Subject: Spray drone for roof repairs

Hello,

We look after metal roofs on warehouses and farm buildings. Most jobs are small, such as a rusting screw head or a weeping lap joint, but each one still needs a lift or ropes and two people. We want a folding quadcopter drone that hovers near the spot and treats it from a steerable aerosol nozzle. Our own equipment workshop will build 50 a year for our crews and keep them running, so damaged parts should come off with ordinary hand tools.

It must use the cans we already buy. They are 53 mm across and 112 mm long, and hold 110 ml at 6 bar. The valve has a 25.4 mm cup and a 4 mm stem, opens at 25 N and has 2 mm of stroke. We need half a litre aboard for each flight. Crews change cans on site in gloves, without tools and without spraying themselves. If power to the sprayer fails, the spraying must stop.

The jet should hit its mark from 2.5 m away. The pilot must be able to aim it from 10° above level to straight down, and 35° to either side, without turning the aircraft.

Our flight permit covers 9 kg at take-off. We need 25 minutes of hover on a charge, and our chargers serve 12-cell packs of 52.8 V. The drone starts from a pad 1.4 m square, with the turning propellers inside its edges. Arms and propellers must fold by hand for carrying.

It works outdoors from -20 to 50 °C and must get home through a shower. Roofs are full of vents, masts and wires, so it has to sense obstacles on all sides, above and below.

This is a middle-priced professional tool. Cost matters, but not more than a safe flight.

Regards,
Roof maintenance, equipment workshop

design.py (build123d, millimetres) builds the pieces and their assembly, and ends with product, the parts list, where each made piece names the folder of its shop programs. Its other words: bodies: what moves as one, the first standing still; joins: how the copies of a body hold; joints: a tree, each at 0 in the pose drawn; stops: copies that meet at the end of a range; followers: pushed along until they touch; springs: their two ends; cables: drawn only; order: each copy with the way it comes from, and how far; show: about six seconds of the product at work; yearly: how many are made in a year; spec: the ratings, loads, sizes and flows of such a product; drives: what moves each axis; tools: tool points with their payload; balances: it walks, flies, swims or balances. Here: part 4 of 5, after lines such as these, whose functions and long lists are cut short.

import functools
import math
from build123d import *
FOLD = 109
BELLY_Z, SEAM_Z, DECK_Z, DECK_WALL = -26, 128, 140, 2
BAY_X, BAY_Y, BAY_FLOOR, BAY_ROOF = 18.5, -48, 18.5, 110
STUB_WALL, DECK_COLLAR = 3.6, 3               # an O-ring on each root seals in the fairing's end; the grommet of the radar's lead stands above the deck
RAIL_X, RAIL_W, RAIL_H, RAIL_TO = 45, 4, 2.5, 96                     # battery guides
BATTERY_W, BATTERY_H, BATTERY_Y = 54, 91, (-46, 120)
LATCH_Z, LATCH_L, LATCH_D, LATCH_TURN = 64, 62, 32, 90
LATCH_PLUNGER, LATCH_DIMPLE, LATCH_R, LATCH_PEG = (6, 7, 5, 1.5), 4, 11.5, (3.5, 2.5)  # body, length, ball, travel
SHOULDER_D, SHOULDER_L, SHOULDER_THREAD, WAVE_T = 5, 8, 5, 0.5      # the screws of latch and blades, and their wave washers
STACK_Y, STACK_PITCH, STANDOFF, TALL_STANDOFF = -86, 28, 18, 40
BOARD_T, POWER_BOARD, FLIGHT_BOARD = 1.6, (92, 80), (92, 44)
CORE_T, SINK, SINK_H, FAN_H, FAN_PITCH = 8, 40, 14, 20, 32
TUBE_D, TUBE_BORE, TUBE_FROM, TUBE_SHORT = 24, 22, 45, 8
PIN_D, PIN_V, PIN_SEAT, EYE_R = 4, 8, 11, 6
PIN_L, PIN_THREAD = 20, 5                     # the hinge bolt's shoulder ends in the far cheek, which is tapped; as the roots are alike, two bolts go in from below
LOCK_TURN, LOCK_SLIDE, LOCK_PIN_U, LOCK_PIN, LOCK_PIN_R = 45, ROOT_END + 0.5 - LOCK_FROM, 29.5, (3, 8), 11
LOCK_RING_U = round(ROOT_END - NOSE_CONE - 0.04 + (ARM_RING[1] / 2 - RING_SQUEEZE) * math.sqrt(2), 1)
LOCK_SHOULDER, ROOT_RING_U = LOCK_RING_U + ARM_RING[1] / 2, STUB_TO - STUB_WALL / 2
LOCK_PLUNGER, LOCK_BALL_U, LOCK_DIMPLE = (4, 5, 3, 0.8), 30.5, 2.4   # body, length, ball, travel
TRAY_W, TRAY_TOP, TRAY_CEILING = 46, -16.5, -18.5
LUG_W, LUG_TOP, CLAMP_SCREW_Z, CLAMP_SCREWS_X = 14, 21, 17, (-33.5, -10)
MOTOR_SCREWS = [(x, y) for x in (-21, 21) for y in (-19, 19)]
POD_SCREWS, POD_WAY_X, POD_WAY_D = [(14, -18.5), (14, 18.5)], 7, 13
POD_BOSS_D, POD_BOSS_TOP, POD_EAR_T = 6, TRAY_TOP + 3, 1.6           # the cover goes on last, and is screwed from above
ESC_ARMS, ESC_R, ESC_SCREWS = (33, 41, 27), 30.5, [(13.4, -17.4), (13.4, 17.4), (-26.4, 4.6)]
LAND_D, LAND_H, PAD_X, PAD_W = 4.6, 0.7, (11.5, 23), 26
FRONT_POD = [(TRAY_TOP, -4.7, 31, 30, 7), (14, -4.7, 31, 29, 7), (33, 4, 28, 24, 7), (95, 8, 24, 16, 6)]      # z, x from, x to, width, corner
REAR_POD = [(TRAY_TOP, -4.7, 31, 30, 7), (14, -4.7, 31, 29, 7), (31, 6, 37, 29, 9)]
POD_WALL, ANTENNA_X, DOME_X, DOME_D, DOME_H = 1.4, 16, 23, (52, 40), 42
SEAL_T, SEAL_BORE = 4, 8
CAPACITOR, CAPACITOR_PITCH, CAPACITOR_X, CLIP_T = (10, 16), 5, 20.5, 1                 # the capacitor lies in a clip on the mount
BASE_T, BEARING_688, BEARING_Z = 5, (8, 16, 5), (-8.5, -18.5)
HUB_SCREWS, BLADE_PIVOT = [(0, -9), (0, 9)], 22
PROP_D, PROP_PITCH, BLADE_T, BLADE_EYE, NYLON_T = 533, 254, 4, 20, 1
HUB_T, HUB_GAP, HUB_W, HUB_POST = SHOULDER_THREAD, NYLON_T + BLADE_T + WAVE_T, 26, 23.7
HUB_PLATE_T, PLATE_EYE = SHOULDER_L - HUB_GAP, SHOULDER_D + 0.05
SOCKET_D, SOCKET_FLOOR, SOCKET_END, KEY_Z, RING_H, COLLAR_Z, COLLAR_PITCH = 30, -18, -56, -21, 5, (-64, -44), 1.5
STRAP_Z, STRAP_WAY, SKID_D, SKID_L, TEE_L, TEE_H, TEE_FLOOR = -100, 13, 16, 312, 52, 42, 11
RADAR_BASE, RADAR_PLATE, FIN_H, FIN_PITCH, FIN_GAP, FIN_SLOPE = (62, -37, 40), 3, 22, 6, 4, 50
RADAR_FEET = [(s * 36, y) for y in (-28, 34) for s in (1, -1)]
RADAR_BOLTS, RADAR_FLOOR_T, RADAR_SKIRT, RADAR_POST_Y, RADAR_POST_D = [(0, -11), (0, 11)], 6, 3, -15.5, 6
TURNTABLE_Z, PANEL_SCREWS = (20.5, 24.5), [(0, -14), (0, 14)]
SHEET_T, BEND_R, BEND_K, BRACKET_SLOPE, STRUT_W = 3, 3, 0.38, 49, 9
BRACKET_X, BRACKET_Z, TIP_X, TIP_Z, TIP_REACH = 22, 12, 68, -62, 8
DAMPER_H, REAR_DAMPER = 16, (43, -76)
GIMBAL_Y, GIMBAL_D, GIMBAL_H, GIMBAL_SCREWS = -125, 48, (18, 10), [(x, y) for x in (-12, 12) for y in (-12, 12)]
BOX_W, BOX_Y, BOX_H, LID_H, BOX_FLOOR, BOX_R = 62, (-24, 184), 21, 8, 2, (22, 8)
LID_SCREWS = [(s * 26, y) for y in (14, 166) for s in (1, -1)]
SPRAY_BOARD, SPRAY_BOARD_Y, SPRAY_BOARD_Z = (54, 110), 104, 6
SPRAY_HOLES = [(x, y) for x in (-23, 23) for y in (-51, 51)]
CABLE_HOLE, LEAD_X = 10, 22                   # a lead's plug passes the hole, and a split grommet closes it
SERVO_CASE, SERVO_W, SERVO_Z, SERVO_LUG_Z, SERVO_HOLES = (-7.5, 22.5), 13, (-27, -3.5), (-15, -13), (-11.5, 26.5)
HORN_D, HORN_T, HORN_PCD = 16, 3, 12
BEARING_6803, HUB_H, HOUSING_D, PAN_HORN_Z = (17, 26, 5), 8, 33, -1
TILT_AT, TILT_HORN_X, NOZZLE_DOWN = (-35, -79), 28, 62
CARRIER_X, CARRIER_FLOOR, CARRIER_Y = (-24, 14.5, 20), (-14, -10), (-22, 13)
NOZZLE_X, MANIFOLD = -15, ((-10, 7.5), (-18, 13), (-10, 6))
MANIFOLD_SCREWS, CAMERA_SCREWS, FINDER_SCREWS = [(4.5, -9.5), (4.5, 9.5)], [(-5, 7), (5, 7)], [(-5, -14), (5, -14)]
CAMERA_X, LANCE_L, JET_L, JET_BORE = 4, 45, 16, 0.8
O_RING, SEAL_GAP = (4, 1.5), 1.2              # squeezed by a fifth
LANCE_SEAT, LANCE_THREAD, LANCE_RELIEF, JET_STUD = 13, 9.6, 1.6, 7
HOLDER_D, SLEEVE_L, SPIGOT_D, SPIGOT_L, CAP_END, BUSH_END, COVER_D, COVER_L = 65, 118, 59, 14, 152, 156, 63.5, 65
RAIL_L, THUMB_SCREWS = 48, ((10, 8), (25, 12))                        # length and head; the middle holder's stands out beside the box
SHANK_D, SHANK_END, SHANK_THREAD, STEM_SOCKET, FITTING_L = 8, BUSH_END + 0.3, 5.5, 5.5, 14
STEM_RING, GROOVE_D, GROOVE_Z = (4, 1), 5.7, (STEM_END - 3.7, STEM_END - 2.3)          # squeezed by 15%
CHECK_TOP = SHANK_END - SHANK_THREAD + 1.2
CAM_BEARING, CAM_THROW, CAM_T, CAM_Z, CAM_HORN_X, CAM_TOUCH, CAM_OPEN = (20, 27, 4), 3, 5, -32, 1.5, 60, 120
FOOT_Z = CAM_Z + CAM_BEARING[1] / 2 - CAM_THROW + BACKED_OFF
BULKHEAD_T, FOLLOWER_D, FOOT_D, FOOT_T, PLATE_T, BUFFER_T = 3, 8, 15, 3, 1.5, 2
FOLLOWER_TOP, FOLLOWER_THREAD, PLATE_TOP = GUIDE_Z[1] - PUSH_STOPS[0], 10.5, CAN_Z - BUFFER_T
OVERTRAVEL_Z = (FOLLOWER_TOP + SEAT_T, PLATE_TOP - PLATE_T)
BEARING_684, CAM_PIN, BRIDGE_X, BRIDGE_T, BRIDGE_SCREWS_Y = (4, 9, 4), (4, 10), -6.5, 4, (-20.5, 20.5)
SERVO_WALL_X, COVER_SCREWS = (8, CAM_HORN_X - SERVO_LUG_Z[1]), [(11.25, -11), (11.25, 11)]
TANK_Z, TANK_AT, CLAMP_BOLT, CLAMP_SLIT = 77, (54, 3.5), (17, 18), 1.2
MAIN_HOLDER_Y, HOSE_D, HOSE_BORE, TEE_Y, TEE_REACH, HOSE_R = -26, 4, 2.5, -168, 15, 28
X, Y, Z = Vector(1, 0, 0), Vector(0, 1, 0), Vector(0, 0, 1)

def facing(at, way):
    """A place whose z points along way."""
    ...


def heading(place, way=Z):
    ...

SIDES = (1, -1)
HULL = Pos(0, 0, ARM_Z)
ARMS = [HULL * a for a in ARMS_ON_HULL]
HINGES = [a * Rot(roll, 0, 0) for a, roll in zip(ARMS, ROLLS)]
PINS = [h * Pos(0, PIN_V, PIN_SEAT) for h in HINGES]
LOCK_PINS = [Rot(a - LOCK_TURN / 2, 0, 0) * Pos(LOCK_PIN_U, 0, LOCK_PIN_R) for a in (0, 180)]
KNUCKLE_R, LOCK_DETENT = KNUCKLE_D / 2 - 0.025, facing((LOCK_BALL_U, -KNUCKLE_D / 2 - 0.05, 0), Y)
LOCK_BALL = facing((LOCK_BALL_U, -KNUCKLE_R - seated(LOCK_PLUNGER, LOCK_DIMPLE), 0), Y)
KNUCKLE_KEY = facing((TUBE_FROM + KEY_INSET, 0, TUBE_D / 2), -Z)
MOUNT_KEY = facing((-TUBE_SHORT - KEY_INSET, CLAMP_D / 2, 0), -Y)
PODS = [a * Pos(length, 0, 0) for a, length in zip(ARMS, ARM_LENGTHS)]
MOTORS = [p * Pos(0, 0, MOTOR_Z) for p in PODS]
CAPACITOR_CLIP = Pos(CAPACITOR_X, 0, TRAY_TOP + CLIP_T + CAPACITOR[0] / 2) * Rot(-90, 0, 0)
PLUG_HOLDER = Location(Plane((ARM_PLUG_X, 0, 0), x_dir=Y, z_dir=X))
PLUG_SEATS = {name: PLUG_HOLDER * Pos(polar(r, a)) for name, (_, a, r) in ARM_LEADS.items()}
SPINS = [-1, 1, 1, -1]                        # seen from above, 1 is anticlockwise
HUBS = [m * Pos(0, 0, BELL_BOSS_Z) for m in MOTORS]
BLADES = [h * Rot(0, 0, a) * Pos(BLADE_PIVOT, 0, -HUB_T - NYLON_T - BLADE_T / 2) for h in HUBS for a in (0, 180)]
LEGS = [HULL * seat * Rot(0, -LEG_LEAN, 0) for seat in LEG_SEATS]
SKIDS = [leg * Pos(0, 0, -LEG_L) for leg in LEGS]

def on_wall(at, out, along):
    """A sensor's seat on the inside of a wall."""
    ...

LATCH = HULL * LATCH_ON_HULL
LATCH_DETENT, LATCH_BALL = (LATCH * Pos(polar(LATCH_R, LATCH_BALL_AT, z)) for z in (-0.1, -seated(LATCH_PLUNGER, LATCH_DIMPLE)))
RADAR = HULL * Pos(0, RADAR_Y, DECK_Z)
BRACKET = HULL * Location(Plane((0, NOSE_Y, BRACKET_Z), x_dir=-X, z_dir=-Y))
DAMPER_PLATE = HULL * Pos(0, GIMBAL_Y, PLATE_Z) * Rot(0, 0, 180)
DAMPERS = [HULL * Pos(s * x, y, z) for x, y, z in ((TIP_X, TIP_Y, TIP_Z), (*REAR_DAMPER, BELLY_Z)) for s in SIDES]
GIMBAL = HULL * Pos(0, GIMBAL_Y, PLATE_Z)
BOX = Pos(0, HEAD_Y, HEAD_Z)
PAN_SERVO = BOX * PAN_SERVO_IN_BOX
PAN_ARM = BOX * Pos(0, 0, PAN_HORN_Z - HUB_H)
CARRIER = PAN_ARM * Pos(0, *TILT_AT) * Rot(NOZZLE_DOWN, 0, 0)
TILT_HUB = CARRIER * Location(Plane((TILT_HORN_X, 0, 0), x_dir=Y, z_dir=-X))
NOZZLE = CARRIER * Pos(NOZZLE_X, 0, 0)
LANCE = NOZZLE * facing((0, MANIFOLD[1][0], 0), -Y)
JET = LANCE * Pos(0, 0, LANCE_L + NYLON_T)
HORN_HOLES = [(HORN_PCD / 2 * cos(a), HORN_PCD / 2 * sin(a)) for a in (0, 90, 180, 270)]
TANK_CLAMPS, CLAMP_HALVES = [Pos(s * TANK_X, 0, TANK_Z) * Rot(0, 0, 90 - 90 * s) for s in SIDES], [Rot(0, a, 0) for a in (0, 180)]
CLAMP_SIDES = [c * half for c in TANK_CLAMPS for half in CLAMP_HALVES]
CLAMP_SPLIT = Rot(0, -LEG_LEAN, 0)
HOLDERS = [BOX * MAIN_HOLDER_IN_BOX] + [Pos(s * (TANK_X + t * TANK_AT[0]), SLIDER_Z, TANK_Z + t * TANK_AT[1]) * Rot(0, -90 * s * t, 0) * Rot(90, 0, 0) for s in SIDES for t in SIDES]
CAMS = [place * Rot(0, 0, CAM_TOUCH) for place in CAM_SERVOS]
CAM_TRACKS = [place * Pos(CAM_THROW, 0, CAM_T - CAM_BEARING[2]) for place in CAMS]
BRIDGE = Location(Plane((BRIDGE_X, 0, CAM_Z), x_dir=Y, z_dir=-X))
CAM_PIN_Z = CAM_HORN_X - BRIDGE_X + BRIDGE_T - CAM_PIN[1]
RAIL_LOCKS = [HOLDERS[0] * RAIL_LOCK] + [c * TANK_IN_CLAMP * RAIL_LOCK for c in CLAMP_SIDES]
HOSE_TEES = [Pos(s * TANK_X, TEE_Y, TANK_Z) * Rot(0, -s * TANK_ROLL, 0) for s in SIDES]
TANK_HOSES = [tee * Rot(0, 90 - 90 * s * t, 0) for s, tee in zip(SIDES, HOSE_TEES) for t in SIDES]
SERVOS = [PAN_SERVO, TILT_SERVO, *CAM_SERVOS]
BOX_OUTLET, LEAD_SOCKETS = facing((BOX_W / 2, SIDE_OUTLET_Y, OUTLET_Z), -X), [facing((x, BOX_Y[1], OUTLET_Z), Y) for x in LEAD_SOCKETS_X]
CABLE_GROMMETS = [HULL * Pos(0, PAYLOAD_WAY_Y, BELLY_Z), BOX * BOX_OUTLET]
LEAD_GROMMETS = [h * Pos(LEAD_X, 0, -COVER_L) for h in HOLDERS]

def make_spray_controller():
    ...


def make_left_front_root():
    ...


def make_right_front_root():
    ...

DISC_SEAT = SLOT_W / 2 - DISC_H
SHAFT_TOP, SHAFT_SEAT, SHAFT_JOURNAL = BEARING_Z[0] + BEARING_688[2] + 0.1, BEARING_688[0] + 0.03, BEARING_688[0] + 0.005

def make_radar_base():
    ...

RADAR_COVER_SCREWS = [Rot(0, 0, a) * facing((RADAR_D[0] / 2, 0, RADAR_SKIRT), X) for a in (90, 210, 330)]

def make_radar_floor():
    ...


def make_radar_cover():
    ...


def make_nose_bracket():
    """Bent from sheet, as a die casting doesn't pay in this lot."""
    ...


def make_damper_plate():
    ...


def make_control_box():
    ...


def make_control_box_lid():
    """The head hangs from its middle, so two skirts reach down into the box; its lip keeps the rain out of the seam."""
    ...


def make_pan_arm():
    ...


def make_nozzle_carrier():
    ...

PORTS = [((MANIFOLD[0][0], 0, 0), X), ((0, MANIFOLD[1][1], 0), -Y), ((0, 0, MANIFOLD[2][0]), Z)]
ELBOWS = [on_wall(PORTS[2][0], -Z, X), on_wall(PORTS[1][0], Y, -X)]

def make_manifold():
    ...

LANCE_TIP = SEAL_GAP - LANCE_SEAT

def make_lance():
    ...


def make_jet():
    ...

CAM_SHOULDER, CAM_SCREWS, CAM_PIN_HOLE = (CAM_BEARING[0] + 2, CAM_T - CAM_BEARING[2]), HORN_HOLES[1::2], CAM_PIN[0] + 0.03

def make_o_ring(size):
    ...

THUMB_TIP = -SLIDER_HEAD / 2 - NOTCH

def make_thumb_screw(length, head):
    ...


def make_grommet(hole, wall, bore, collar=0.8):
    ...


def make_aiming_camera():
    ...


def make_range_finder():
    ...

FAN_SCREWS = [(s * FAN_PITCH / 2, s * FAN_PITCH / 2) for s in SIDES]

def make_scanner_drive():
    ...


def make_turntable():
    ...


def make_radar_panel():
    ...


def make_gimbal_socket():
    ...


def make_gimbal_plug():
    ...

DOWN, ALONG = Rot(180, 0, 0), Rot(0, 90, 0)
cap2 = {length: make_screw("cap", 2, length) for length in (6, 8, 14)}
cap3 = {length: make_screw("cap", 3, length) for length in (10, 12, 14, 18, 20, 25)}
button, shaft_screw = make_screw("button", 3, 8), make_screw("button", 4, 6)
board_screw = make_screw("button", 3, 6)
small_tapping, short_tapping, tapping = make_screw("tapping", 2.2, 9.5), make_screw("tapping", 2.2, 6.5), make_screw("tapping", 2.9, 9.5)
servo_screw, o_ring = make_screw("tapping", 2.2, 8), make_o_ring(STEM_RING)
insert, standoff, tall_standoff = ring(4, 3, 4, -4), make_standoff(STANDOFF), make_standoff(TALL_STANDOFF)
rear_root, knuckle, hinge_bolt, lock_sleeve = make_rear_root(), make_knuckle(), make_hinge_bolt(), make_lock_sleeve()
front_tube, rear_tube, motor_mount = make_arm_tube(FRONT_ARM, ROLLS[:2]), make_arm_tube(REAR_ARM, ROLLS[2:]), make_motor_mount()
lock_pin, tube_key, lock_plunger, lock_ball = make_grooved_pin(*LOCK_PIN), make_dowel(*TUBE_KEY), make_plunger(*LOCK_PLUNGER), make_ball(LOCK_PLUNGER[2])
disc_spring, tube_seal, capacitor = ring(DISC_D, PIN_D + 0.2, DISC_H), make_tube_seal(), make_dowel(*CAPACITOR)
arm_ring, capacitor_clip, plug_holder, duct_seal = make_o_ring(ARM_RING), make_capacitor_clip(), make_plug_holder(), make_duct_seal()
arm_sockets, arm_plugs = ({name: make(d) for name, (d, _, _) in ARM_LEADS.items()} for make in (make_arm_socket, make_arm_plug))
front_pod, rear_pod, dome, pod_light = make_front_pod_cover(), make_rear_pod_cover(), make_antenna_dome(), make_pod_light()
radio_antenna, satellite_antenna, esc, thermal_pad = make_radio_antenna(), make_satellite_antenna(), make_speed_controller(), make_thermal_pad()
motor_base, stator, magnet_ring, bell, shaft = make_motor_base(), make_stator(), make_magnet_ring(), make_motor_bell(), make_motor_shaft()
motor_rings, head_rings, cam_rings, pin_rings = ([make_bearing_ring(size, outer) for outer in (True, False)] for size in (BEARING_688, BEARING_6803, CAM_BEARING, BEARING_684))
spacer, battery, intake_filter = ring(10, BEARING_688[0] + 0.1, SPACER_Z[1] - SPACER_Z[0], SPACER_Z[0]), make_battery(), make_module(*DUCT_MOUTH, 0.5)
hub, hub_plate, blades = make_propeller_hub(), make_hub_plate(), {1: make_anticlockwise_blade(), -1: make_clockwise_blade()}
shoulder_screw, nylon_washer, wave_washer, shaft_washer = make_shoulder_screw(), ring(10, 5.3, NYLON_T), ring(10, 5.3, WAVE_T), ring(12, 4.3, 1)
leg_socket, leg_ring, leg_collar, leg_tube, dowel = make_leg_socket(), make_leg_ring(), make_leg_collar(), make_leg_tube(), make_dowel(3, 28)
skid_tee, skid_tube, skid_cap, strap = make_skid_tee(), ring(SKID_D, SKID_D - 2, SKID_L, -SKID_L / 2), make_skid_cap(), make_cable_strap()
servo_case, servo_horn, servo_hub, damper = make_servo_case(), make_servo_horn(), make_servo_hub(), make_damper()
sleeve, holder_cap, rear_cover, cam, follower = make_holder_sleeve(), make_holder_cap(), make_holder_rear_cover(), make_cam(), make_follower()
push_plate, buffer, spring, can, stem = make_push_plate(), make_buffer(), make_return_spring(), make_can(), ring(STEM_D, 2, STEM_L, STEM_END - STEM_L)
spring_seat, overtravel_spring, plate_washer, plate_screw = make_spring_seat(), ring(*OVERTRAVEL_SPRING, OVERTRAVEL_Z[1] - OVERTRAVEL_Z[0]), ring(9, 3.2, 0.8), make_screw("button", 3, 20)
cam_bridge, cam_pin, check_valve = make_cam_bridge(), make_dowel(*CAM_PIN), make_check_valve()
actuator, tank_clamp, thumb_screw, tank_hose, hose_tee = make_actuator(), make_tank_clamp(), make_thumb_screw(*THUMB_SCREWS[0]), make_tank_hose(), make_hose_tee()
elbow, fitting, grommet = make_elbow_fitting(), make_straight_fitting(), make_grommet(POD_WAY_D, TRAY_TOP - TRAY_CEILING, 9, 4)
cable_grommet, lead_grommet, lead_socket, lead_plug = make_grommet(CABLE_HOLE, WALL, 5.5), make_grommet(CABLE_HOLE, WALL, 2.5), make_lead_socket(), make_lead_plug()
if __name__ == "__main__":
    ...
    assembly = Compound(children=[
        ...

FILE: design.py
        HINGES[0] * make_left_front_root(),  # Left front root-1
        HINGES[1] * make_right_front_root(),  # Right front root-1
        *[h * rear_root for h in HINGES[2:]],  # Rear root
        *[h * knuckle for h in HINGES],  # Knuckle
        *[place * hinge_bolt for place in PINS],  # Hinge bolt
        *[h * ALONG * lock_sleeve for h in HINGES],  # Lock sleeve
        *[h * Pos(LOCK_RING_U, 0, 0) * ALONG * arm_ring for h in HINGES],  # Lock O-ring
        *[h * Pos(ROOT_RING_U, 0, 0) * ALONG * arm_ring for h in HINGES],  # Root O-ring
        *[h * place * lock_pin for h in HINGES for place in LOCK_PINS],  # Lock pin
        *[h * LOCK_DETENT * lock_plunger for h in HINGES],  # Lock plunger
        *[h * LOCK_BALL * lock_ball for h in HINGES],  # Lock ball
        *[h * Pos(0, PIN_V, DISC_SEAT) * disc_spring for h in HINGES],  # Hinge spring
        *[h * KNUCKLE_KEY * tube_key for h in HINGES],  # Knuckle key
        *[pod * MOUNT_KEY * tube_key for pod in PODS],  # Mount key
        *[pod * Pos(FRONT_POD[0][1] - SEAL_T, 0, 0) * ALONG * tube_seal for pod in PODS],  # Tube seal
        *[pod * CAPACITOR_CLIP * Pos(0, 0, -CAPACITOR[1] / 2) * capacitor for pod in PODS],  # Bulk capacitor
        *[pod * CAPACITOR_CLIP * capacitor_clip for pod in PODS],  # Capacitor clip
        *[pod * PLUG_HOLDER * plug_holder for pod in PODS],  # Plug holder
        *[pod * PLUG_SEATS[pole] * arm_sockets[pole] for pod in PODS for pole in ("plus", "minus")],  # Motor lead socket
        *[pod * PLUG_SEATS[pole] * arm_plugs[pole] for pod in PODS for pole in ("plus", "minus")],  # Motor lead plug
        *[pod * PLUG_SEATS["signal"] * arm_sockets["signal"] for pod in PODS],  # Throttle socket
        *[pod * PLUG_SEATS["signal"] * arm_plugs["signal"] for pod in PODS],  # Throttle plug
        *[pod * PLUG_SEATS["aerial"] * arm_sockets["aerial"] for pod in PODS],  # Coaxial socket
        *[pod * PLUG_SEATS["aerial"] * arm_plugs["aerial"] for pod in PODS],  # Coaxial plug
        *[a * Pos(TUBE_FROM, 0, 0) * ALONG * front_tube for a in ARMS[:2]],  # Front arm tube
        *[a * Pos(TUBE_FROM, 0, 0) * ALONG * rear_tube for a in ARMS[2:]],  # Rear arm tube
        *[pod * motor_mount for pod in PODS],  # Motor mount
        *[pod * facing((x, LUG_W / 2 - 2, CLAMP_SCREW_Z), Y) * cap3[10] for pod in PODS for x in CLAMP_SCREWS_X],  # Clamp screw
        *[pod * Pos(POD_WAY_X, 0, TRAY_CEILING) * grommet for pod in PODS],  # Grommet
        *[place * cable_grommet for place in CABLE_GROMMETS],  # Cable grommet
        RADAR * Pos(0, 0, -DECK_WALL) * make_grommet(CABLE_HOLE, DECK_WALL, 2, DECK_COLLAR),  # Deck grommet-1
        *[place * lead_grommet for place in LEAD_GROMMETS],  # Lead grommet
        *[pod * front_pod for pod in PODS[:2]],  # Front pod cover
        *[pod * rear_pod for pod in PODS[2:]],  # Rear pod cover
        *[pod * Pos(x, y, POD_BOSS_TOP + POD_EAR_T) * cap2[6] for pod in PODS for x, y in POD_SCREWS],  # Pod screw
        *[pod * on_wall((FRONT_POD[0][2], 0, 0), X, Z) * pod_light for pod in PODS[:2]],  # Front light
        *[pod * on_wall((REAR_POD[0][2], 0, 0), X, Z) * pod_light for pod in PODS[2:]],  # Rear light
        *[pod * Pos(ANTENNA_X, 0, FRONT_POD[-1][0] - 2) * radio_antenna for pod in PODS[:2]],  # Radio antenna
        *[pod * Pos(DOME_X, 0, REAR_POD[-1][0]) * satellite_antenna for pod in PODS[2:]],  # Satellite antenna
        *[pod * Pos(DOME_X, 0, REAR_POD[-1][0]) * dome for pod in PODS[2:]],  # Antenna dome
        *[m * motor_base for m in MOTORS],  # Motor base
        *[pod * Pos(x, y, TRAY_TOP) * cap3[14] for pod in PODS for x, y in MOTOR_SCREWS],  # Motor screw
        *[m * thermal_pad for m in MOTORS],  # Thermal pad
        *[m * Pos(0, 0, LAND_H) * esc for m in MOTORS],  # Speed controller
        *[m * Pos(x, y, LAND_H + BOARD_T) * cap2[6] for m in MOTORS for x, y in ESC_SCREWS],  # Controller screw
        *[m * stator for m in MOTORS],  # Stator
        *[m * magnet_ring for m in MOTORS],  # Magnet ring
        *[m * bell for m in MOTORS],  # Motor bell
        *[m * shaft for m in MOTORS],  # Motor shaft
        *[m * Pos(0, 0, z) * motor_rings[0] for m in MOTORS for z in BEARING_Z],  # Motor bearing outer
        *[m * Pos(0, 0, z) * motor_rings[1] for m in MOTORS for z in BEARING_Z],  # Motor bearing inner
        *[m * spacer for m in MOTORS],  # Bearing spacer
        *[m * Pos(0, 0, SHAFT_TOP) * shaft_washer for m in MOTORS],  # Shaft washer
        *[m * Pos(0, 0, SHAFT_TOP + 1) * shaft_screw for m in MOTORS],  # Shaft screw
        *[h * hub for h in HUBS],  # Propeller hub
        *[h * Pos(0, 0, -HUB_T - HUB_GAP - HUB_PLATE_T) * hub_plate for h in HUBS],  # Hub plate
        *[h * Pos(x, y, -HUB_T - HUB_GAP - HUB_PLATE_T) * DOWN * cap3[18] for h in HUBS for x, y in HUB_SCREWS],  # Hub screw
        *[b * blades[1] for k, b in enumerate(BLADES) if SPINS[k // 2] > 0],  # Anticlockwise blade
        *[b * blades[-1] for k, b in enumerate(BLADES) if SPINS[k // 2] < 0],  # Clockwise blade
        *[b * Pos(0, 0, BLADE_T / 2) * nylon_washer for b in BLADES],  # Blade washer
        *[b * Pos(0, 0, -BLADE_T / 2 - WAVE_T) * wave_washer for b in BLADES],  # Blade wave washer
        *[b * Pos(0, 0, BLADE_T / 2 + NYLON_T - SHOULDER_L) * DOWN * shoulder_screw for b in BLADES],  # Blade bolt
        *[leg * leg_socket for leg in LEGS],  # Leg socket
        *[leg * facing((0, -14, KEY_Z), Y) * dowel for leg in LEGS],  # Leg key
        *[leg * leg_tube for leg in LEGS],  # Leg tube
        *[leg * Pos(0, 0, SOCKET_END - RING_H) * leg_ring for leg in LEGS],  # Leg ring
        *[leg * leg_collar for leg in LEGS],  # Leg collar
        *[leg * Pos(0, 0, STRAP_Z) * strap for leg in LEGS],  # Cable strap
        *[skid * skid_tee for skid in SKIDS],  # Skid tee
        *[skid * Rot(90, 0, 0) * skid_tube for skid in SKIDS],  # Skid tube
        *[skid * facing((0, s * SKID_L / 2, 0), Y * s) * skid_cap for skid in SKIDS for s in SIDES],  # Skid cap
        RADAR * make_radar_base(),  # Radar base-1
        *[RADAR * Pos(x, y) * insert for x, y in RADAR_FEET],  # Radar insert
        *[RADAR * Pos(x, y, RADAR_PLATE) * button for x, y in RADAR_FEET],  # Radar foot screw
        RADAR * Pos(0, 0, FIN_H) * make_radar_floor(),  # Radar floor-1
        RADAR * Pos(0, 0, FIN_H + 2) * make_scanner_drive(),  # Radar drive-1
        RADAR * Pos(0, 0, FIN_H + 2) * make_turntable(),  # Radar turntable-1
        RADAR * Pos(0, 0, FIN_H + 2 + TURNTABLE_Z[1]) * make_radar_panel(),  # Radar antenna-1
        *[RADAR * Pos(x, y, FIN_H + 4 + TURNTABLE_Z[1]) * board_screw for x, y in PANEL_SCREWS],  # Antenna screw
        *[RADAR * Pos(x, y, 10) * DOWN * cap3[20] for x, y in RADAR_BOLTS],  # Radar bolt
        RADAR * Pos(0, 0, FIN_H) * make_radar_cover(),  # Radar cover-1
        *[RADAR * Pos(0, 0, FIN_H) * place * cap2[6] for place in RADAR_COVER_SCREWS],  # Radar cover screw
        BRACKET * make_nose_bracket(),  # Nose bracket-1
        *[BRACKET * Pos(s * BRACKET_X, 0, SHEET_T) * cap3[10] for s in SIDES],  # Bracket screw
        *[place * damper for place in DAMPERS],  # Damper
        *[place * Pos(0, 0, SHEET_T) * button for place in DAMPERS],  # Upper damper screw
        *[place * Pos(0, 0, -DAMPER_H - SHEET_T) * DOWN * button for place in DAMPERS],  # Lower damper screw
        DAMPER_PLATE * make_damper_plate(),  # Damper plate-1
        GIMBAL * make_gimbal_socket(),  # Gimbal socket-1
        GIMBAL * make_gimbal_plug(),  # Gimbal plug-1
        *[GIMBAL * Pos(x, y, SHEET_T) * button for x, y in GIMBAL_SCREWS],  # Socket screw
        *[GIMBAL * Pos(x, y, -sum(GIMBAL_H) - 2) * DOWN * button for x, y in GIMBAL_SCREWS],  # Plug screw
        BOX * make_control_box(),  # Control box-1
        BOX * Pos(0, 0, BOX_H) * make_control_box_lid(),  # Control box lid-1
        *[BOX * Pos(x, y, BOX_H + 2.5) * tapping for x, y in LID_SCREWS],  # Lid screw
        *[BOX * place * lead_socket for place in LEAD_SOCKETS],  # Lead socket
        *[BOX * place * lead_plug for place in LEAD_SOCKETS],  # Lead plug
        BOX * Pos(0, SPRAY_BOARD_Y, SPRAY_BOARD_Z) * make_spray_controller(),  # Spray controller-1
        *[BOX * Pos(x, SPRAY_BOARD_Y + y, SPRAY_BOARD_Z + BOARD_T) * short_tapping for x, y in SPRAY_HOLES],  # Spray board screw
        *[place * servo_case for place in SERVOS],  # Servo
        *[place * servo_horn for place in (PAN_SERVO, TILT_HUB, *CAMS)],  # Servo horn
        *[place * Pos(x, 0, SERVO_LUG_Z[0]) * DOWN * servo_screw for place in SERVOS for x in SERVO_HOLES],  # Servo screw
        *[place * servo_hub for place in (PAN_SERVO, TILT_HUB)],  # Servo hub
        *[place * Pos(0, 0, 1) * head_rings[0] for place in SERVOS[:2]],  # Head bearing outer
        *[place * Pos(0, 0, 1) * head_rings[1] for place in SERVOS[:2]],  # Head bearing inner
        *[place * Pos(x, y, HUB_H + 3) * cap2[14] for place in (PAN_SERVO, TILT_HUB) for x, y in HORN_HOLES],  # Horn screw
        PAN_ARM * make_pan_arm(),  # Pan arm-1
        CARRIER * make_nozzle_carrier(),  # Nozzle carrier-1
        NOZZLE * make_manifold(),  # Manifold-1
        *[NOZZLE * Pos(x, y, CARRIER_FLOOR[0]) * DOWN * cap2[8] for x, y in MANIFOLD_SCREWS],  # Manifold screw
        LANCE * make_lance(),  # Lance-1
        LANCE * Pos(0, 0, LANCE_TIP - SEAL_GAP / 2) * make_o_ring(O_RING),  # Lance O-ring-1
        JET * Pos(0, 0, -NYLON_T) * nylon_washer,  # Jet sealing washer-1
        JET * make_jet(),  # Jet-1
        NOZZLE * facing(PORTS[0][0], -X) * fitting,  # Straight fitting-1
        *[NOZZLE * place * elbow for place in ELBOWS],  # Elbow fitting
        CARRIER * Pos(CAMERA_X, 0, CARRIER_FLOOR[1]) * make_aiming_camera(),  # Aiming camera-1
        *[CARRIER * Pos(CAMERA_X + x, y, CARRIER_FLOOR[0]) * DOWN * cap2[8] for x, y in CAMERA_SCREWS],  # Camera screw
        CARRIER * Pos(CAMERA_X, 0, CARRIER_FLOOR[0]) * make_range_finder(),  # Range finder-1
        *[CARRIER * Pos(CAMERA_X + x, y, CARRIER_FLOOR[1] - 2.2) * cap2[6] for x, y in FINDER_SCREWS],  # Finder screw
        *[h * sleeve for h in HOLDERS],  # Holder sleeve
        *[h * holder_cap for h in HOLDERS],  # Holder cap
        *[h * rear_cover for h in HOLDERS],  # Holder rear cover
        *[h * Pos(x, y, -COVER_L) * DOWN * small_tapping for h in HOLDERS for x, y in COVER_SCREWS],  # Rear cover screw
        *[place * cam for place in CAMS],  # Cam
        *[place * Pos(x, y, CAM_T) * cap2[8] for place in CAMS for x, y in CAM_SCREWS],  # Cam screw
        *[place * cam_rings[0] for place in CAM_TRACKS],  # Cam bearing outer
        *[place * cam_rings[1] for place in CAM_TRACKS],  # Cam bearing inner
        *[place * Pos(0, 0, CAM_PIN_Z) * cam_pin for place in CAMS],  # Cam pin
        *[h * BRIDGE * pin_rings[0] for h in HOLDERS],  # Bridge bearing outer
        *[h * BRIDGE * pin_rings[1] for h in HOLDERS],  # Bridge bearing inner
        *[h * BRIDGE * cam_bridge for h in HOLDERS],  # Cam bridge
        *[h * BRIDGE * Pos(y, 0, BRIDGE_T) * small_tapping for h in HOLDERS for y in BRIDGE_SCREWS_Y],  # Bridge screw
        *[h * follower for h in HOLDERS],  # Follower

        *[h * Pos(0, 0, FOOT_Z + FOOT_T) * spring for h in HOLDERS],  # Return spring
        *[h * spring_seat for h in HOLDERS],  # Spring seat
        *[h * Pos(0, 0, OVERTRAVEL_Z[0]) * overtravel_spring for h in HOLDERS],  # Overtravel spring
        *[h * Pos(0, 0, OVERTRAVEL_Z[1]) * push_plate for h in HOLDERS],  # Push plate
        *[h * Pos(0, 0, PLATE_TOP) * plate_washer for h in HOLDERS],  # Push plate washer
        *[h * Pos(0, 0, PLATE_TOP + 0.8) * plate_screw for h in HOLDERS],  # Push plate screw
        *[h * Pos(0, 0, PLATE_TOP) * buffer for h in HOLDERS],  # Buffer
        *[h * can for h in HOLDERS],  # Can
        *[h * stem for h in HOLDERS],  # Valve stem
        *[h * actuator for h in HOLDERS],  # Actuator
        *[h * Pos(0, 0, sum(GROOVE_Z) / 2) * o_ring for h in HOLDERS],  # Actuator O-ring
        *[h * Pos(0, 0, CHECK_TOP) * check_valve for h in HOLDERS],  # Check valve
        *[h * Pos(0, 0, SHANK_END) * fitting for h in HOLDERS],  # Cap fitting
        *[place * tank_clamp for place in TANK_CLAMPS],  # Tank clamp
        *[c * CLAMP_SPLIT * facing((CLAMP_SLIT / 2, CLAMP_BOLT[0], -CLAMP_BOLT[1]), -X) * insert for c in CLAMP_SIDES],  # Clamp insert
        *[c * CLAMP_SPLIT * facing((6.3, *CLAMP_BOLT), X) * cap3[12] for c in CLAMP_SIDES],  # Tank clamp screw
        *[place * insert for place in RAIL_LOCKS],  # Rail insert
        RAIL_LOCKS[0] * make_thumb_screw(*THUMB_SCREWS[1]),  # Long thumb screw-1
        *[place * thumb_screw for place in RAIL_LOCKS[1:]],  # Thumb screw
        *[place * tank_hose for place in TANK_HOSES],  # Tank hose
        *[place * hose_tee for place in HOSE_TEES],  # Hose tee
    ])


# ---------------------------------------------------------------- product
def nth(name, k=0, count=1):
    """The k-th set of count copies of a piece."""
    return [f"{name}-{k * count + n + 1}" for n in range(count)]


def one(name, k=0):
    return f"{name}-{k + 1}"


def made(material, finish, *names, **more):
    return {name: {"folder": name.lower().replace(" ", "_"), "material": material, "finish": finish, **more} for name in names}


def bought(what, *names, **more):
    return {name: {"bought": what, **more} for name in names}


def locked(what, *names, **more):
    return bought(what + ", thread lock", *names, **more)


def thread(d, start, end, male=False, pitch=None):
    return {"male": male, "d": d, "pitch": pitch or {2: 0.4, 3: 0.5, 4: 0.7, 5: 0.8}[d], "from": list(start), "to": list(end)}


def holes(d, spots, z0, z1):
    return [thread(d, (x, y, z0), (x, y, z1)) for x, y in spots]


def put(copies, way=Z, travel=30, **more):
    return {"put": [copies] if isinstance(copies, str) else copies, "from": list(way), "travel": travel, **more}


def group(name, steps, way, travel):
    return [{"group": name, "steps": steps}, put("@" + name, way, travel)]


def first(copy):
    return {"put": [copy]}


def joint(name, kind, on, moves, place, axis=Z, **more):
    return {"name": name, "type": kind, "on": on, "moves": moves, "at": list(place.position), "axis": list(heading(place, axis)), **more}


GREY, BLACK, ANODISED, CARBON = "#55585e plastic", "#222326 plastic", "#2e2f33 anodised aluminium", "#3a3c42 plastic"
GREY_ANODISED, DARK_ANODISED = "#55585e anodised aluminium", "#45474c anodised aluminium"
STAINLESS = {"finish": "stainless steel", "material": "stainless steel 303"}
SERVO = "servo 5 V 0.6 N m, metal gears 280:1, ball bearing, absolute encoder"
MOTOR = "frameless brushless outrunner motor 6009, 24N28P, 52 V 700 W"
CAN = "aerosol can 53 x 112, bag on valve, 110 ml rust inhibitor, nitrogen 6 bar, valve stroke 2 mm, opens at 25 N"
RADAR_UNIT = "direct-drive turntable 12 V 3 W with motor, encoder and slip ring"
GIMBAL_UNIT = "twist-lock gimbal connector 13.6 V 4 A"
BATTERY = "smart lithium battery pack 12S 52.8 V 5.9 Ah 274 Wh with protection board, thermistor, switched output, precharge and data port"
PACK_CONNECTOR = "shrouded battery connector 60 V 60 A, two floating blades and four data pins, panel mount"
LOCK_CLICK, LATCH_CLICK = "ball plunger 4 x 5, smooth, stainless, spring 6 to 12 N", "ball plunger 6 x 7, smooth, stainless, spring 6 to 12 N"
LEAD_PAIR, CAM_TRACK = "sealed snap-in circular connector, keyed, 3 poles 3 A", "sealed ball bearing 6704, 20 x 27 x 4"
BULLET, THROTTLE = "insulated bullet connector 3.5 mm, 60 V 40 A, 5 across", "keyed in-line micro connector, 4 poles 1 A, 5 across"
COAXIAL, DECK_PAIR = "snap-on coaxial connector MMCX, in-line", "latching connector, keyed, 30 poles 1 A, self-adhesive base"
pieces = {
    **made("aluminium 7075-T6", ANODISED, "Frame"),
    **made("aluminium 7075-T6", GREY_ANODISED, "Left front root", "Right front root", "Rear root", "Knuckle"),
    **made("aluminium 6061-T6", GREY_ANODISED, "Leg socket", threads=[thread(SOCKET_D, (0, 0, SOCKET_END), (0, 0, COLLAR_Z[1] + 1), True, COLLAR_PITCH)]),
    **made("aluminium 6061-T6", DARK_ANODISED, "Leg collar", threads=[thread(SOCKET_D, (0, 0, COLLAR_Z[1]), (0, 0, SOCKET_END - 1), pitch=COLLAR_PITCH)]),
    **made("aluminium 6061-T6", ANODISED, "Keel", "Motor mount", "Motor base", "Motor bell", "Propeller hub", "Leg ring", "Radar floor", "Servo hub", "Nozzle carrier", "Cam"),
    **made("aluminium 6061-T6", DARK_ANODISED, "Radar base", "Lock sleeve"),
    **made("aluminium 6061-T6", ANODISED, "Actuator", threads=[thread(5, (0, 0, SHANK_END), (0, 0, SHANK_END - SHANK_THREAD))]),
    **made("aluminium 6061-T6", ANODISED, "Manifold", threads=[thread(8, (0, MANIFOLD[1][0], 0), (0, MANIFOLD[1][0] + LANCE_THREAD + 1, 0), pitch=1)]),
    **made("aluminium 6061-T6", DARK_ANODISED, "Lance", threads=[thread(8, (0, 0, -LANCE_THREAD), (0, 0, -LANCE_RELIEF), True, 1), thread(5, (0, 0, LANCE_L), (0, 0, LANCE_L - JET_STUD))]),
    **made("stainless steel 303", "stainless steel", "Jet", threads=[thread(5, (0, 0, -JET_STUD), (0, 0, -1.5), True)]),
    **made("stainless steel 303", "stainless steel", "Motor shaft"),
    **made("stainless steel 304", "stainless steel", "Return spring"),
    **made("aluminium 5052-H32", GREY_ANODISED, "Nose bracket", "Damper plate"),
    **made("aluminium 5052-H32", ANODISED, "Hub plate", "Push plate", "Cam bridge"),
    **made("PA12", GREY, "Belly", "Belly hatch", "Main shell", "Top cover", "Camera bracket", "Battery latch", "Radar cover"),
    **made("PA12", "#303136 plastic", "Front pod cover", "Rear pod cover", "Antenna dome", "Skid tee"),
    **made("PA12", BLACK, "Control box", "Control box lid", "Pan arm", "Holder sleeve", "Holder cap", "Holder rear cover", "Tank clamp", "Fan duct"),
    **made("PA6-GF30", BLACK, "Anticlockwise blade", "Clockwise blade"),
    **made("acetal (POM)", "white plastic", "Follower", "Spring seat"),
    **made("rubber EPDM", "black rubber", "Buffer", "Tube seal"),
    **made("foam", "black foam", "Duct seal", "Plug holder"),
    **made("FR4", "green plastic", "Power board", "Flight controller", "Speed controller", "Spray controller"),
    # steel screws are plated black zinc-nickel; those in metal threads are locked against the rotors' shaking
    **locked("ISO10642 M3x16", "Frame screw"), **locked("ISO10642 M3x8", "Shell screw"),
    **locked("ISO7380 M3x8", "Keel screw", "Power board screw", "Belly screw", "Radar foot screw", "Upper damper screw", "Lower damper screw", "Socket screw", "Plug screw"), **bought("ISO7380 M3x20", "Push plate screw"),
    **locked("ISO7380 M3x6", "Stack screw", "Antenna screw"), **locked("ISO7380 M4x6", "Shaft screw"),
    **locked("ISO4762 M3x10", "Clamp screw", "Bracket screw"), **locked("ISO4762 M3x12", "Tank clamp screw"), **locked("ISO4762 M3x14", "Motor screw"),
    **locked("ISO4762 M3x25", "Fan screw"), **locked("ISO4762 M3x18", "Hub screw"), **locked("ISO4762 M3x20", "Radar bolt"),
    **locked("ISO4762 M2x6", "Controller screw", "Pod screw", "Radar cover screw", "Finder screw"),
    **locked("ISO4762 M2x8", "Manifold screw", "Camera screw", "Cam screw"), **locked("ISO4762 M2x14", "Horn screw"),
    **bought("TAPPING 2.9x9.5", "Deck screw", "Lid screw", "Hatch screw", "Contact screw"), **bought("TAPPING 2.2x9.5", "Rear cover screw", "Bridge screw"), **bought("TAPPING 2.2x8", "Servo screw"),
    **bought("TAPPING 2.2x6.5", "Cheek screw", "Spray board screw"),
    **bought("INSERT M3x4", "Radar insert", "Clamp insert", "Rail insert"), **bought("INSERT M4x6", "Latch insert"),
    **bought("large washer ISO 7093, 4.3 x 12 x 1", "Shaft washer", finish="stainless steel", material="stainless steel 304", grams=0.8),
    **bought("large washer ISO 7093, 3.2 x 9 x 0.8", "Push plate washer", finish="stainless steel", material="stainless steel 304", grams=0.3),
    **bought("NYLON M5", "Blade washer", "Jet sealing washer"), **bought("ORING 4x1.5", "Lance O-ring", material="rubber FKM"), **bought("ORING 4x1", "Actuator O-ring", material="rubber FKM"),
    **bought("ORING 28x2", "Lock O-ring", "Root O-ring", material="rubber EPDM"),        # fitted with silicone grease
    **bought("cartridge check valve 4 x 8, stainless with FKM seat, opens at 0.3 bar", "Check valve", finish="stainless steel", material="stainless steel 303", grams=0.5),
    **bought("crest-to-crest wave spring 16 x 11, free 14.3, 45 N at 6.8, 6 N/mm, solid 2.8", "Overtravel spring", finish="stainless steel", material="stainless spring steel 301", grams=1.3),
    **bought("grooved pin ISO 8745, 3 x 8, half-length taper grooves", "Lock pin", **STAINLESS, grams=0.4),
    **bought("wave spring washer 5.3 x 10 x 0.15, free 1.2, 20 N at 0.5", "Blade wave washer", "Latch washer", finish="stainless steel", material="stainless spring steel 301", grams=0.1),
    **bought("ISO2338 3x28", "Leg key", **STAINLESS), **bought("ISO2338 4x10", "Cam pin", **STAINLESS), **bought("ISO2338 2x5", "Knuckle key", "Mount key", **STAINLESS), **bought("MAGNET 4x2", "Latch magnet"),
    **bought("disc spring washer 4.2 x 10 x 0.6, free 0.85, 500 N at 0.66", "Hinge spring", finish="stainless steel", material="stainless spring steel 301", grams=0.3),
    **bought(LOCK_CLICK, "Lock plunger", finish="stainless steel", grams=0.3), **bought(LOCK_CLICK, "Lock ball", finish="stainless steel", grams=0.1),
    **bought(LATCH_CLICK, "Latch plunger", finish="stainless steel", grams=0.6), **bought(LATCH_CLICK, "Latch ball", finish="stainless steel", grams=0.5),
    **bought("precision spacer 8.1 x 10 x 5", "Bearing spacer", finish="stainless steel", material="stainless steel 303", grams=1.1),
    **bought(CAM_TRACK, "Cam bearing outer", finish="steel", grams=3.5), **bought(CAM_TRACK, "Cam bearing inner", finish="steel", grams=2),
    **bought("BEARING 688", "Motor bearing outer", "Motor bearing inner"), **bought("BEARING 6803", "Head bearing outer", "Head bearing inner"),
    **bought("BEARING 684", "Bridge bearing outer", "Bridge bearing inner"),
    **locked("precision shoulder screw 5 x 8, M4 x 5", "Blade bolt", "Latch screw", finish="blackened steel", grams=3, threads=[thread(4, (0, 0, -SHOULDER_L), (0, 0, -SHOULDER_L - SHOULDER_THREAD), True)]),
    **locked("precision shoulder screw 4 x 20, M3 x 5", "Hinge bolt", **STAINLESS, grams=3, threads=[thread(3, (0, 0, -PIN_L), (0, 0, -PIN_L - PIN_THREAD), True)]),
    **bought("knurled thumb screw M3 x 10 with nylon locking patch", "Thumb screw", finish="stainless steel", grams=2, threads=[thread(3, (0, 0, THUMB_TIP + 10), (0, 0, THUMB_TIP), True)]),
    **bought("knurled thumb screw M3 x 25 with nylon locking patch", "Long thumb screw", finish="stainless steel", grams=6, threads=[thread(3, (0, 0, THUMB_TIP + 25), (0, 0, THUMB_TIP), True)]),
    **{name: {"bought": f"hex standoff M3 x {length}, male and female, aluminium", "finish": "aluminium", "grams": grams,
              "threads": [thread(3, (0, 0, 0), (0, 0, -6), True), thread(3, (0, 0, length), (0, 0, length - 7))]}
       for name, length, grams in (("Stack standoff", STANDOFF, 1.3), ("Tall standoff", TALL_STANDOFF, 2.8))},
    **bought("carbon tube 24 x 22, cut to 264 and notched", "Front arm tube", finish=CARBON, material="carbon fibre", grams=30),
    **bought("carbon tube 24 x 22, cut to 230 and notched", "Rear arm tube", finish=CARBON, material="carbon fibre", grams=26),
    **bought("carbon tube 22 x 20, cut and notched", "Leg tube", finish=CARBON, material="carbon fibre", grams=28),
    **bought("carbon tube 16 x 14, cut to 312", "Skid tube", finish=CARBON, material="carbon fibre", grams=23),
    **bought("rubber end cap for 16 mm tube", "Skid cap", finish="black rubber", material="rubber EPDM", grams=7),
    **bought("split rubber grommet with a high collar for a 13 hole in 2 mm", "Grommet", finish="black rubber", material="rubber EPDM", grams=0.8),
    **bought("split rubber grommet for a 10 hole in 1.6 mm, bore 5.5", "Cable grommet", finish="black rubber", material="rubber EPDM", grams=0.3),
    **bought("split rubber grommet for a 10 hole in 1.6 mm, bore 2.5", "Lead grommet", finish="black rubber", material="rubber EPDM", grams=0.3),
    **bought(LEAD_PAIR, "Lead socket", finish=BLACK, grams=1), **bought(LEAD_PAIR, "Lead plug", finish=BLACK, grams=2),
    **bought(BULLET, "Motor lead socket", "Motor lead plug", finish=BLACK, grams=0.9), **bought(THROTTLE, "Throttle socket", "Throttle plug", finish=BLACK, grams=0.3),
    **bought(COAXIAL, "Coaxial socket", "Coaxial plug", finish="brass", grams=0.5), **bought(DECK_PAIR, "Deck socket", "Deck plug", finish="white plastic", grams=1),
    **bought("split rubber grommet with a high collar for a 10 hole in 2 mm, bore 2", "Deck grommet", finish="black rubber", material="rubber EPDM", grams=0.6),
    **bought("self-adhesive closed-cell EPDM foam tape 4 x 2", "Deck gasket", finish="black foam", material="foam", grams=0.8),
    **bought("self-adhesive nylon clip for 10 mm", "Capacitor clip", finish=BLACK, material="PA6", grams=0.3),
    **bought("hook and loop cable strap 12 mm", "Cable strap", finish="black fabric", material="fabric", grams=1),
    **bought("rubber vibration damper 14 x 16, M3 both ends", "Damper", finish="black rubber", grams=3, threads=holes(3, [(0, 0)], 0, -6) + holes(3, [(0, 0)], -DAMPER_H, 6 - DAMPER_H)),
    **bought(MOTOR, "Stator", finish="copper", grams=105), **bought(MOTOR, "Magnet ring", finish="blackened steel", grams=48),
    **bought("soft thermal gap pad 1 mm, 5 W/m K, 5 kV, die-cut, one side adhesive", "Thermal pad", finish="light blue rubber", material="silicone", grams=0.9),
    **bought(SERVO, "Servo", finish=BLACK, grams=20), **bought(SERVO, "Servo horn", finish="aluminium", grams=2, threads=holes(2, HORN_HOLES, 0, -HORN_T)),
    **bought(CAN, "Can", finish="aluminium", grams=150), **bought(CAN, "Valve stem", finish="white plastic", grams=0.3),
    **bought(RADAR_UNIT, "Radar drive", finish=BLACK, grams=70, threads=holes(3, RADAR_BOLTS, 0, 7.5)),
    **bought(RADAR_UNIT, "Radar turntable", finish="aluminium", grams=20, threads=holes(3, PANEL_SCREWS, *TURNTABLE_Z[::-1])),
    **bought("millimetre-wave radar sensor panel 12 V 9 W", "Radar antenna", finish="green plastic", grams=45),
    **bought(GIMBAL_UNIT, "Gimbal socket", finish=ANODISED, grams=35, threads=holes(3, GIMBAL_SCREWS, 0, -7)),
    **bought(GIMBAL_UNIT, "Gimbal plug", finish=ANODISED, grams=25, threads=holes(3, GIMBAL_SCREWS, -sum(GIMBAL_H), 7 - sum(GIMBAL_H))),
    **bought(BATTERY, "Left battery", "Right battery", finish="#26272a plastic", grams=1350),
    **bought(PACK_CONNECTOR, "Battery contact", finish=BLACK, grams=7), **bought(PACK_CONNECTOR, "Contact blade", finish="copper", material="copper", grams=1.4),
    **bought("sealed piezo push button 12 mm, 24 V 0.2 A", "Power button", finish=GREY_ANODISED, grams=4),
    **bought("Hall sensor module 3.3 V 0.01 W", "Latch sensor", finish=BLACK, grams=0.5),
    **bought("inertial sensor module, two gyros, accelerometers and barometers, 3.3 V 0.2 W", "Inertial module", finish="aluminium", grams=12),
    **bought("self-adhesive damping gel pad 22 x 22 x 4", "Gel pad", finish="light blue rubber", material="silicone", grams=2),
    **bought("compass sensor module, two magnetometers, 3.3 V 0.02 W", "Compass", finish=BLACK, grams=2),
    **bought("water-repellent vent mesh, self-adhesive", "Intake filter", finish="black fabric", material="fabric", grams=0.2),
    **bought("hybrid polymer electrolytic capacitor 120 uF 80 V, 15 mOhm, ripple 4 A at 125 C, 10 x 16", "Bulk capacitor", finish="#1c2a55 plastic", grams=2),
    **bought("vision and radio computer module 12 V 15 W with a video input", "Vision computer", finish="aluminium", grams=55),
    **bought("heat sink 40 x 40 x 14 with thermal tape", "Heat sink", finish="aluminium", grams=36, threads=holes(3, FAN_SCREWS, SINK_H, SINK_H - 8)),
    **bought("coated fan 40 x 20, 12 V 2.8 W, 7 l/s free, 200 Pa shut", "Fan", finish=BLACK, grams=35),
    **bought("sealed vision camera module 3.3 V 0.3 W", "Vision camera", finish="#101012 plastic", grams=2),
    **bought("sealed pilot camera module 3.3 V 0.8 W", "Pilot camera", finish="#101012 plastic", grams=10),
    **bought("infrared time-of-flight sensor 3.3 V 0.3 W", "Infrared ranger", finish="#101012 plastic", grams=3),
    **bought("LED beacon 12 V 1 W", "Beacon", finish="white plastic", grams=2),
    **bought("LED position light 12 V 0.3 W", "Front light", finish="#e0303a plastic", grams=2),
    **bought("LED status light 12 V 0.3 W", "Rear light", finish="#d8d8d4 plastic", grams=2),
    **bought("dipole antenna 2.4 and 5.8 GHz", "Radio antenna", finish=BLACK, grams=3),
    **bought("helical satellite antenna L1 L2", "Satellite antenna", finish="copper", grams=14),
    **bought("sealed aiming camera 5 V 1 W", "Aiming camera", finish="#8a8d92 paint", grams=18, threads=holes(2, CAMERA_SCREWS, 0, 5)),
    **bought("laser range finder sensor 5 V 0.4 W", "Range finder", finish=BLACK, grams=6, threads=holes(2, FINDER_SCREWS, 0, -5)),
    **bought("push-in straight fitting 4 mm M5 with seal", "Straight fitting", "Cap fitting", finish=BLACK, grams=3, threads=[thread(5, (0, 0, 0), (0, 0, -4), True)]),
    **bought("push-in swivel elbow 4 mm M5 with seal", "Elbow fitting", finish=BLACK, grams=4, threads=[thread(5, (0, 0, 0), (0, 0, -4), True)]),
    **bought("push-in tee 4 mm", "Hose tee", finish=BLACK, grams=4),
    **bought("polyurethane hose 4 x 2.5", "Tank hose", finish="#e8e8e4 plastic", material="TPU", grams=1, tube=HOSE_D),
}

ROOTS = ["Left front root-1", "Right front root-1", "Rear root-1", "Rear root-2"]
TUBES, POD_COVERS = nth("Front arm tube", 0, 2) + nth("Rear arm tube", 0, 2), nth("Front pod cover", 0, 2) + nth("Rear pod cover", 0, 2)
ANTENNAS, LIGHTS = nth("Radio antenna", 0, 2) + nth("Satellite antenna", 0, 2), nth("Front light", 0, 2) + nth("Rear light", 0, 2)
BLADE_COPIES = [copy for k, spin in enumerate(SPINS) for copy in nth("Anticlockwise blade" if spin > 0 else "Clockwise blade", SPINS[:k].count(spin), 2)]
BATTERIES = ["Left battery-1", "Right battery-1"]


def arm_halves(half, k):
    """The sockets or the plugs of arm k."""
    return [*nth(f"Motor lead {half}", k, 2), one(f"Throttle {half}", k), one(f"Coaxial {half}", k)]


bodies = {
    "frame": ["Frame-1"],
    "pan": ["Pan arm-1", "Servo horn-1", "Servo hub-1", "Head bearing inner-1", "Servo-2", "Head bearing outer-2", *nth("Horn screw", 0, 4), *nth("Servo screw", 1, 2)],
    "nozzle": ["Nozzle carrier-1", "Servo horn-2", "Servo hub-2", "Head bearing inner-2", "Manifold-1", "Lance O-ring-1", "Lance-1", "Jet sealing washer-1", "Jet-1", "Straight fitting-1", "Aiming camera-1", "Range finder-1", *nth("Horn screw", 1, 4),
               *[copy for name in ("Manifold screw", "Elbow fitting", "Camera screw", "Finder screw") for copy in nth(name, 0, 2)]],
    "radar": ["Radar turntable-1", "Radar antenna-1", *nth("Antenna screw", 0, 2)], "latch": ["Battery latch-1", "Latch magnet-1"],
    "left battery": BATTERIES[:1], "right battery": BATTERIES[1:],
}
joints = [
    joint("pan", "hinge", "frame", "pan", PAN_ARM, range=[-40, 40]),                                     # as far as the hoses and the middle holder allow
    joint("tilt", "hinge", "pan", "nozzle", CARRIER, X, range=[-15 - NOZZLE_DOWN, 90 - NOZZLE_DOWN]),    # from 15 up to straight down
    joint("radar scan", "hinge", "frame", "radar", RADAR),
    joint("battery latch", "hinge", "frame", "latch", LATCH, range=[0, LATCH_TURN], holds_by=["Latch ball-1", "Battery latch-1"]),
    *[joint(name, "slide", "frame", name, HULL * Pos(s * RAIL_X, 0, BAY_FLOOR), Y, range=[0, BATTERY_Y[1] - BATTERY_Y[0]], comes_out=True, after={"battery latch": LATCH_TURN})
      for s, name in zip(SIDES, ("left battery", "right battery"))],
]
drives = [
    *[{"joint": name, "by": [one("Servo", k), one("Servo horn", k)], "rated": 0.3, "peak": 0.6, "speed": 90} for k, name in enumerate(("pan", "tilt"))],
    {"joint": "radar scan", "by": ["Radar drive-1", "Radar turntable-1"], "rated": 0.02, "peak": 0.04, "speed": 5400},
]
stops = [{"joint": name, "at": 0, "between": [BATTERIES[k], "Main shell-1"]} for k, name in enumerate(("left battery", "right battery"))]
stops += [{"joint": "battery latch", "at": at, "between": ["Battery latch-1", "Main shell-1"]} for at in (0, LATCH_TURN)]
joins = [
    *[[copy, "Main shell-1", "glue"] for copy in nth("Vision camera", 0, 8) + nth("Infrared ranger", 0, 4) + nth("Intake filter", 0, 2) + nth("Duct seal", 0, 2)
      + ["Pilot camera-1", "Latch plunger-1", "Latch sensor-1", "Deck gasket-1", "Deck socket-1"]],
    *[[copy, "Top cover-1", "glue"] for copy in nth("Vision camera", 4, 2) + ["Infrared ranger-5", "Beacon-1", "Compass-1"]],
    *[[copy, "Belly-1", "glue"] for copy in nth("Vision camera", 5, 2) + ["Infrared ranger-6", "Beacon-2"]],
    # all brass inserts are melted in with a hot tip
    *[[copy, "Top cover-1", "press"] for copy in nth("Radar insert", 0, 4)], ["Latch insert-1", "Main shell-1", "press"], ["Rail insert-1", "Control box-1", "press"],
    ["Heat sink-1", "Vision computer-1", "glue"],                    # by its thermal tape
    ["Gel pad-1", "Frame-1", "glue"], ["Inertial module-1", "Gel pad-1", "glue"], ["Latch magnet-1", "Battery latch-1", "glue"],
    ["Power button-1", "Top cover-1", "glue"], *[[copy, "Control box-1", "glue"] for copy in nth("Lead socket", 0, 5)],
    ["Head bearing outer-1", "Control box-1", "glue"], ["Head bearing outer-2", "Pan arm-1", "glue"],
    *[[one("Head bearing inner", k), one("Servo hub", k), "press"] for k in range(2)],
]
followers, springs = [], []


def click(ball, plunger, on, size, nose, seat, work):
    """The sprung ball of a plunger, which follows that copy."""
    name, proud = ball.lower().replace("-", " "), (seat.position - nose.position).dot(heading(nose)) + size[2] / 2
    ends = [round(-proud, 2), round(size[3] - proud, 2)]
    bodies[name] = [ball]
    joints.append(joint(name, "slide", on, name, seat, range=ends))
    stops.extend({"joint": name, "at": at, "between": [ball, plunger]} for at in ends)
    followers.append({"joint": name, "between": [ball, work], "toward": 1})


click("Latch ball-1", "Latch plunger-1", "frame", LATCH_PLUNGER, LATCH_DETENT, LATCH_BALL, "Battery latch-1")


def stowed(k):
    """Arm k with its sleeve drawn back and both blades laid outboard."""
    return {f"lock {k + 1}.turn": LOCK_TURN, f"lock {k + 1}.slide": LOCK_SLIDE, f"rotor {k + 1}": 90, f"blade {2 * k + 1}": -90, f"blade {2 * k + 2}": 90}


for k in range(4):
    n, arm, rotor = k + 1, f"arm {k + 1}", f"rotor {k + 1}"
    bodies[arm] = [one("Knuckle", k), TUBES[k], POD_COVERS[k], ANTENNAS[k], LIGHTS[k], *(nth("Antenna dome", k - 2) if k > 1 else []), *nth("Motor screw", k, 4),
                   *[one(name, k) for name in ("Motor mount", "Grommet", "Motor base", "Thermal pad", "Speed controller", "Stator", "Hinge spring", "Knuckle key", "Mount key", "Tube seal", "Bulk capacitor")],
                   one("Capacitor clip", k), one("Plug holder", k), *arm_halves("socket", k), *arm_halves("plug", k), *nth("Controller screw", k, 3),
                   *[copy for name in ("Clamp screw", "Pod screw", "Motor bearing outer") for copy in nth(name, k, 2)]]
    bodies[f"sleeve {n}"] = [one("Lock sleeve", k), one("Lock O-ring", k), one("Lock plunger", k), *nth("Lock pin", k, 2)]
    bodies[rotor] = [*[one(name, k) for name in ("Motor bell", "Magnet ring", "Motor shaft", "Bearing spacer", "Shaft washer", "Shaft screw", "Propeller hub", "Hub plate")],
                     *[copy for name in ("Motor bearing inner", "Hub screw", "Blade washer", "Blade wave washer", "Blade bolt") for copy in nth(name, k, 2)]]
    joints += [
        joint(f"fold {n}", "hinge", "frame", arm, HINGES[k] * Pos(0, PIN_V, 0), range=[0, FOLD], holds_by=[one("Hinge spring", k), ROOTS[k]],
              after={**stowed(k), **({**stowed(k - 2), f"fold {n - 2}": FOLD} if k > 1 else {})}),
        joint(f"lock {n}", "turn-slide", arm, f"sleeve {n}", HINGES[k], X, range={"turn": [0, LOCK_TURN], "slide": [0, LOCK_SLIDE]}, after={f"lock {n}.turn": LOCK_TURN},
              holds_by=[one("Lock ball", k), one("Knuckle", k)]),
        joint(rotor, "hinge", arm, rotor, MOTORS[k]),
    ]
    click(one("Lock ball", k), one("Lock plunger", k), f"sleeve {n}", LOCK_PLUNGER, HINGES[k] * LOCK_DETENT, HINGES[k] * LOCK_BALL, one("Knuckle", k))
    drives.append({"joint": rotor, "by": [one("Stator", k), one("Magnet ring", k)], "rated": 0.9, "peak": 1.5, "speed": 30000})
    stops += [{"joint": f"fold {n}", "at": at, "between": [one("Knuckle", k), ROOTS[k]]} for at in (0, FOLD)]
    stops.append({"joint": f"lock {n}.slide", "at": LOCK_SLIDE, "between": [one("Lock pin", 2 * k), one("Knuckle", k)]})
    for j in (2 * k, 2 * k + 1):
        bodies[f"blade {j + 1}"] = [BLADE_COPIES[j]]
        joints.append(joint(f"blade {j + 1}", "hinge", rotor, f"blade {j + 1}", BLADES[j], range=[-90, 90], holds_by=[one("Blade wave washer", j), BLADE_COPIES[j]]))
        stops += [{"joint": f"blade {j + 1}", "at": at, "between": [BLADE_COPIES[j], one("Propeller hub", k)]} for at in (-90, 90)]
        joins += [[one("Motor bearing outer", j), one("Motor base", k), "glue"], [one("Motor bearing inner", j), one("Motor shaft", k), "press"], [one("Lock pin", j), one("Lock sleeve", k), "press"]]
    joins += [[TUBES[k], one("Knuckle", k), "glue"], [one("Motor mount", k), TUBES[k], "clamp"],
              [one("Lock plunger", k), one("Lock sleeve", k), "press"], [one("Knuckle key", k), one("Knuckle", k), "press"], [one("Mount key", k), one("Motor mount", k), "press"],
              [one("Capacitor clip", k), one("Motor mount", k), "glue"], [one("Bulk capacitor", k), one("Capacitor clip", k), "snap"], [one("Thermal pad", k), one("Motor base", k), "glue"],
              *[[copy, one("Plug holder", k), "press"] for copy in [TUBES[k], *arm_halves("socket", k)]],      # by the foam's squeeze
              [LIGHTS[k], POD_COVERS[k], "glue"], [ANTENNAS[k], POD_COVERS[k], "glue"], [one("Stator", k), one("Motor base", k), "glue"],
              [one("Magnet ring", k), one("Motor bell", k), "glue"], [one("Motor shaft", k), one("Motor bell", k), "press"],
              [one("Rail insert", k + 1), one("Tank clamp", k // 2), "press"], [one("Clamp insert", k), one("Tank clamp", k // 2), "press"],
              *[[one("Tank hose", k), copy, "press"] for copy in (one("Cap fitting", k + 1), one("Hose tee", k // 2))],       # their collets bite the hose
              [one("Skid cap", k), one("Skid tube", k // 2), "press"]]
for k in range(2):
    joins += [[one("Antenna dome", k), ANTENNAS[k + 2], "glue"], [one("Leg ring", k), one("Leg tube", k), "glue"], [one("Tank clamp", k), one("Leg tube", k), "clamp"],
              [one("Skid tee", k), one("Leg tube", k), "glue"], [one("Skid tube", k), one("Skid tee", k), "glue"],
              [one("Leg key", k), one("Leg socket", k), "press"],            # m6 in H7 is only a drive fit; the belly's fairing shuts it in
              [one("Cable strap", k), one("Leg tube", k), "tie"]]            # hook and loop
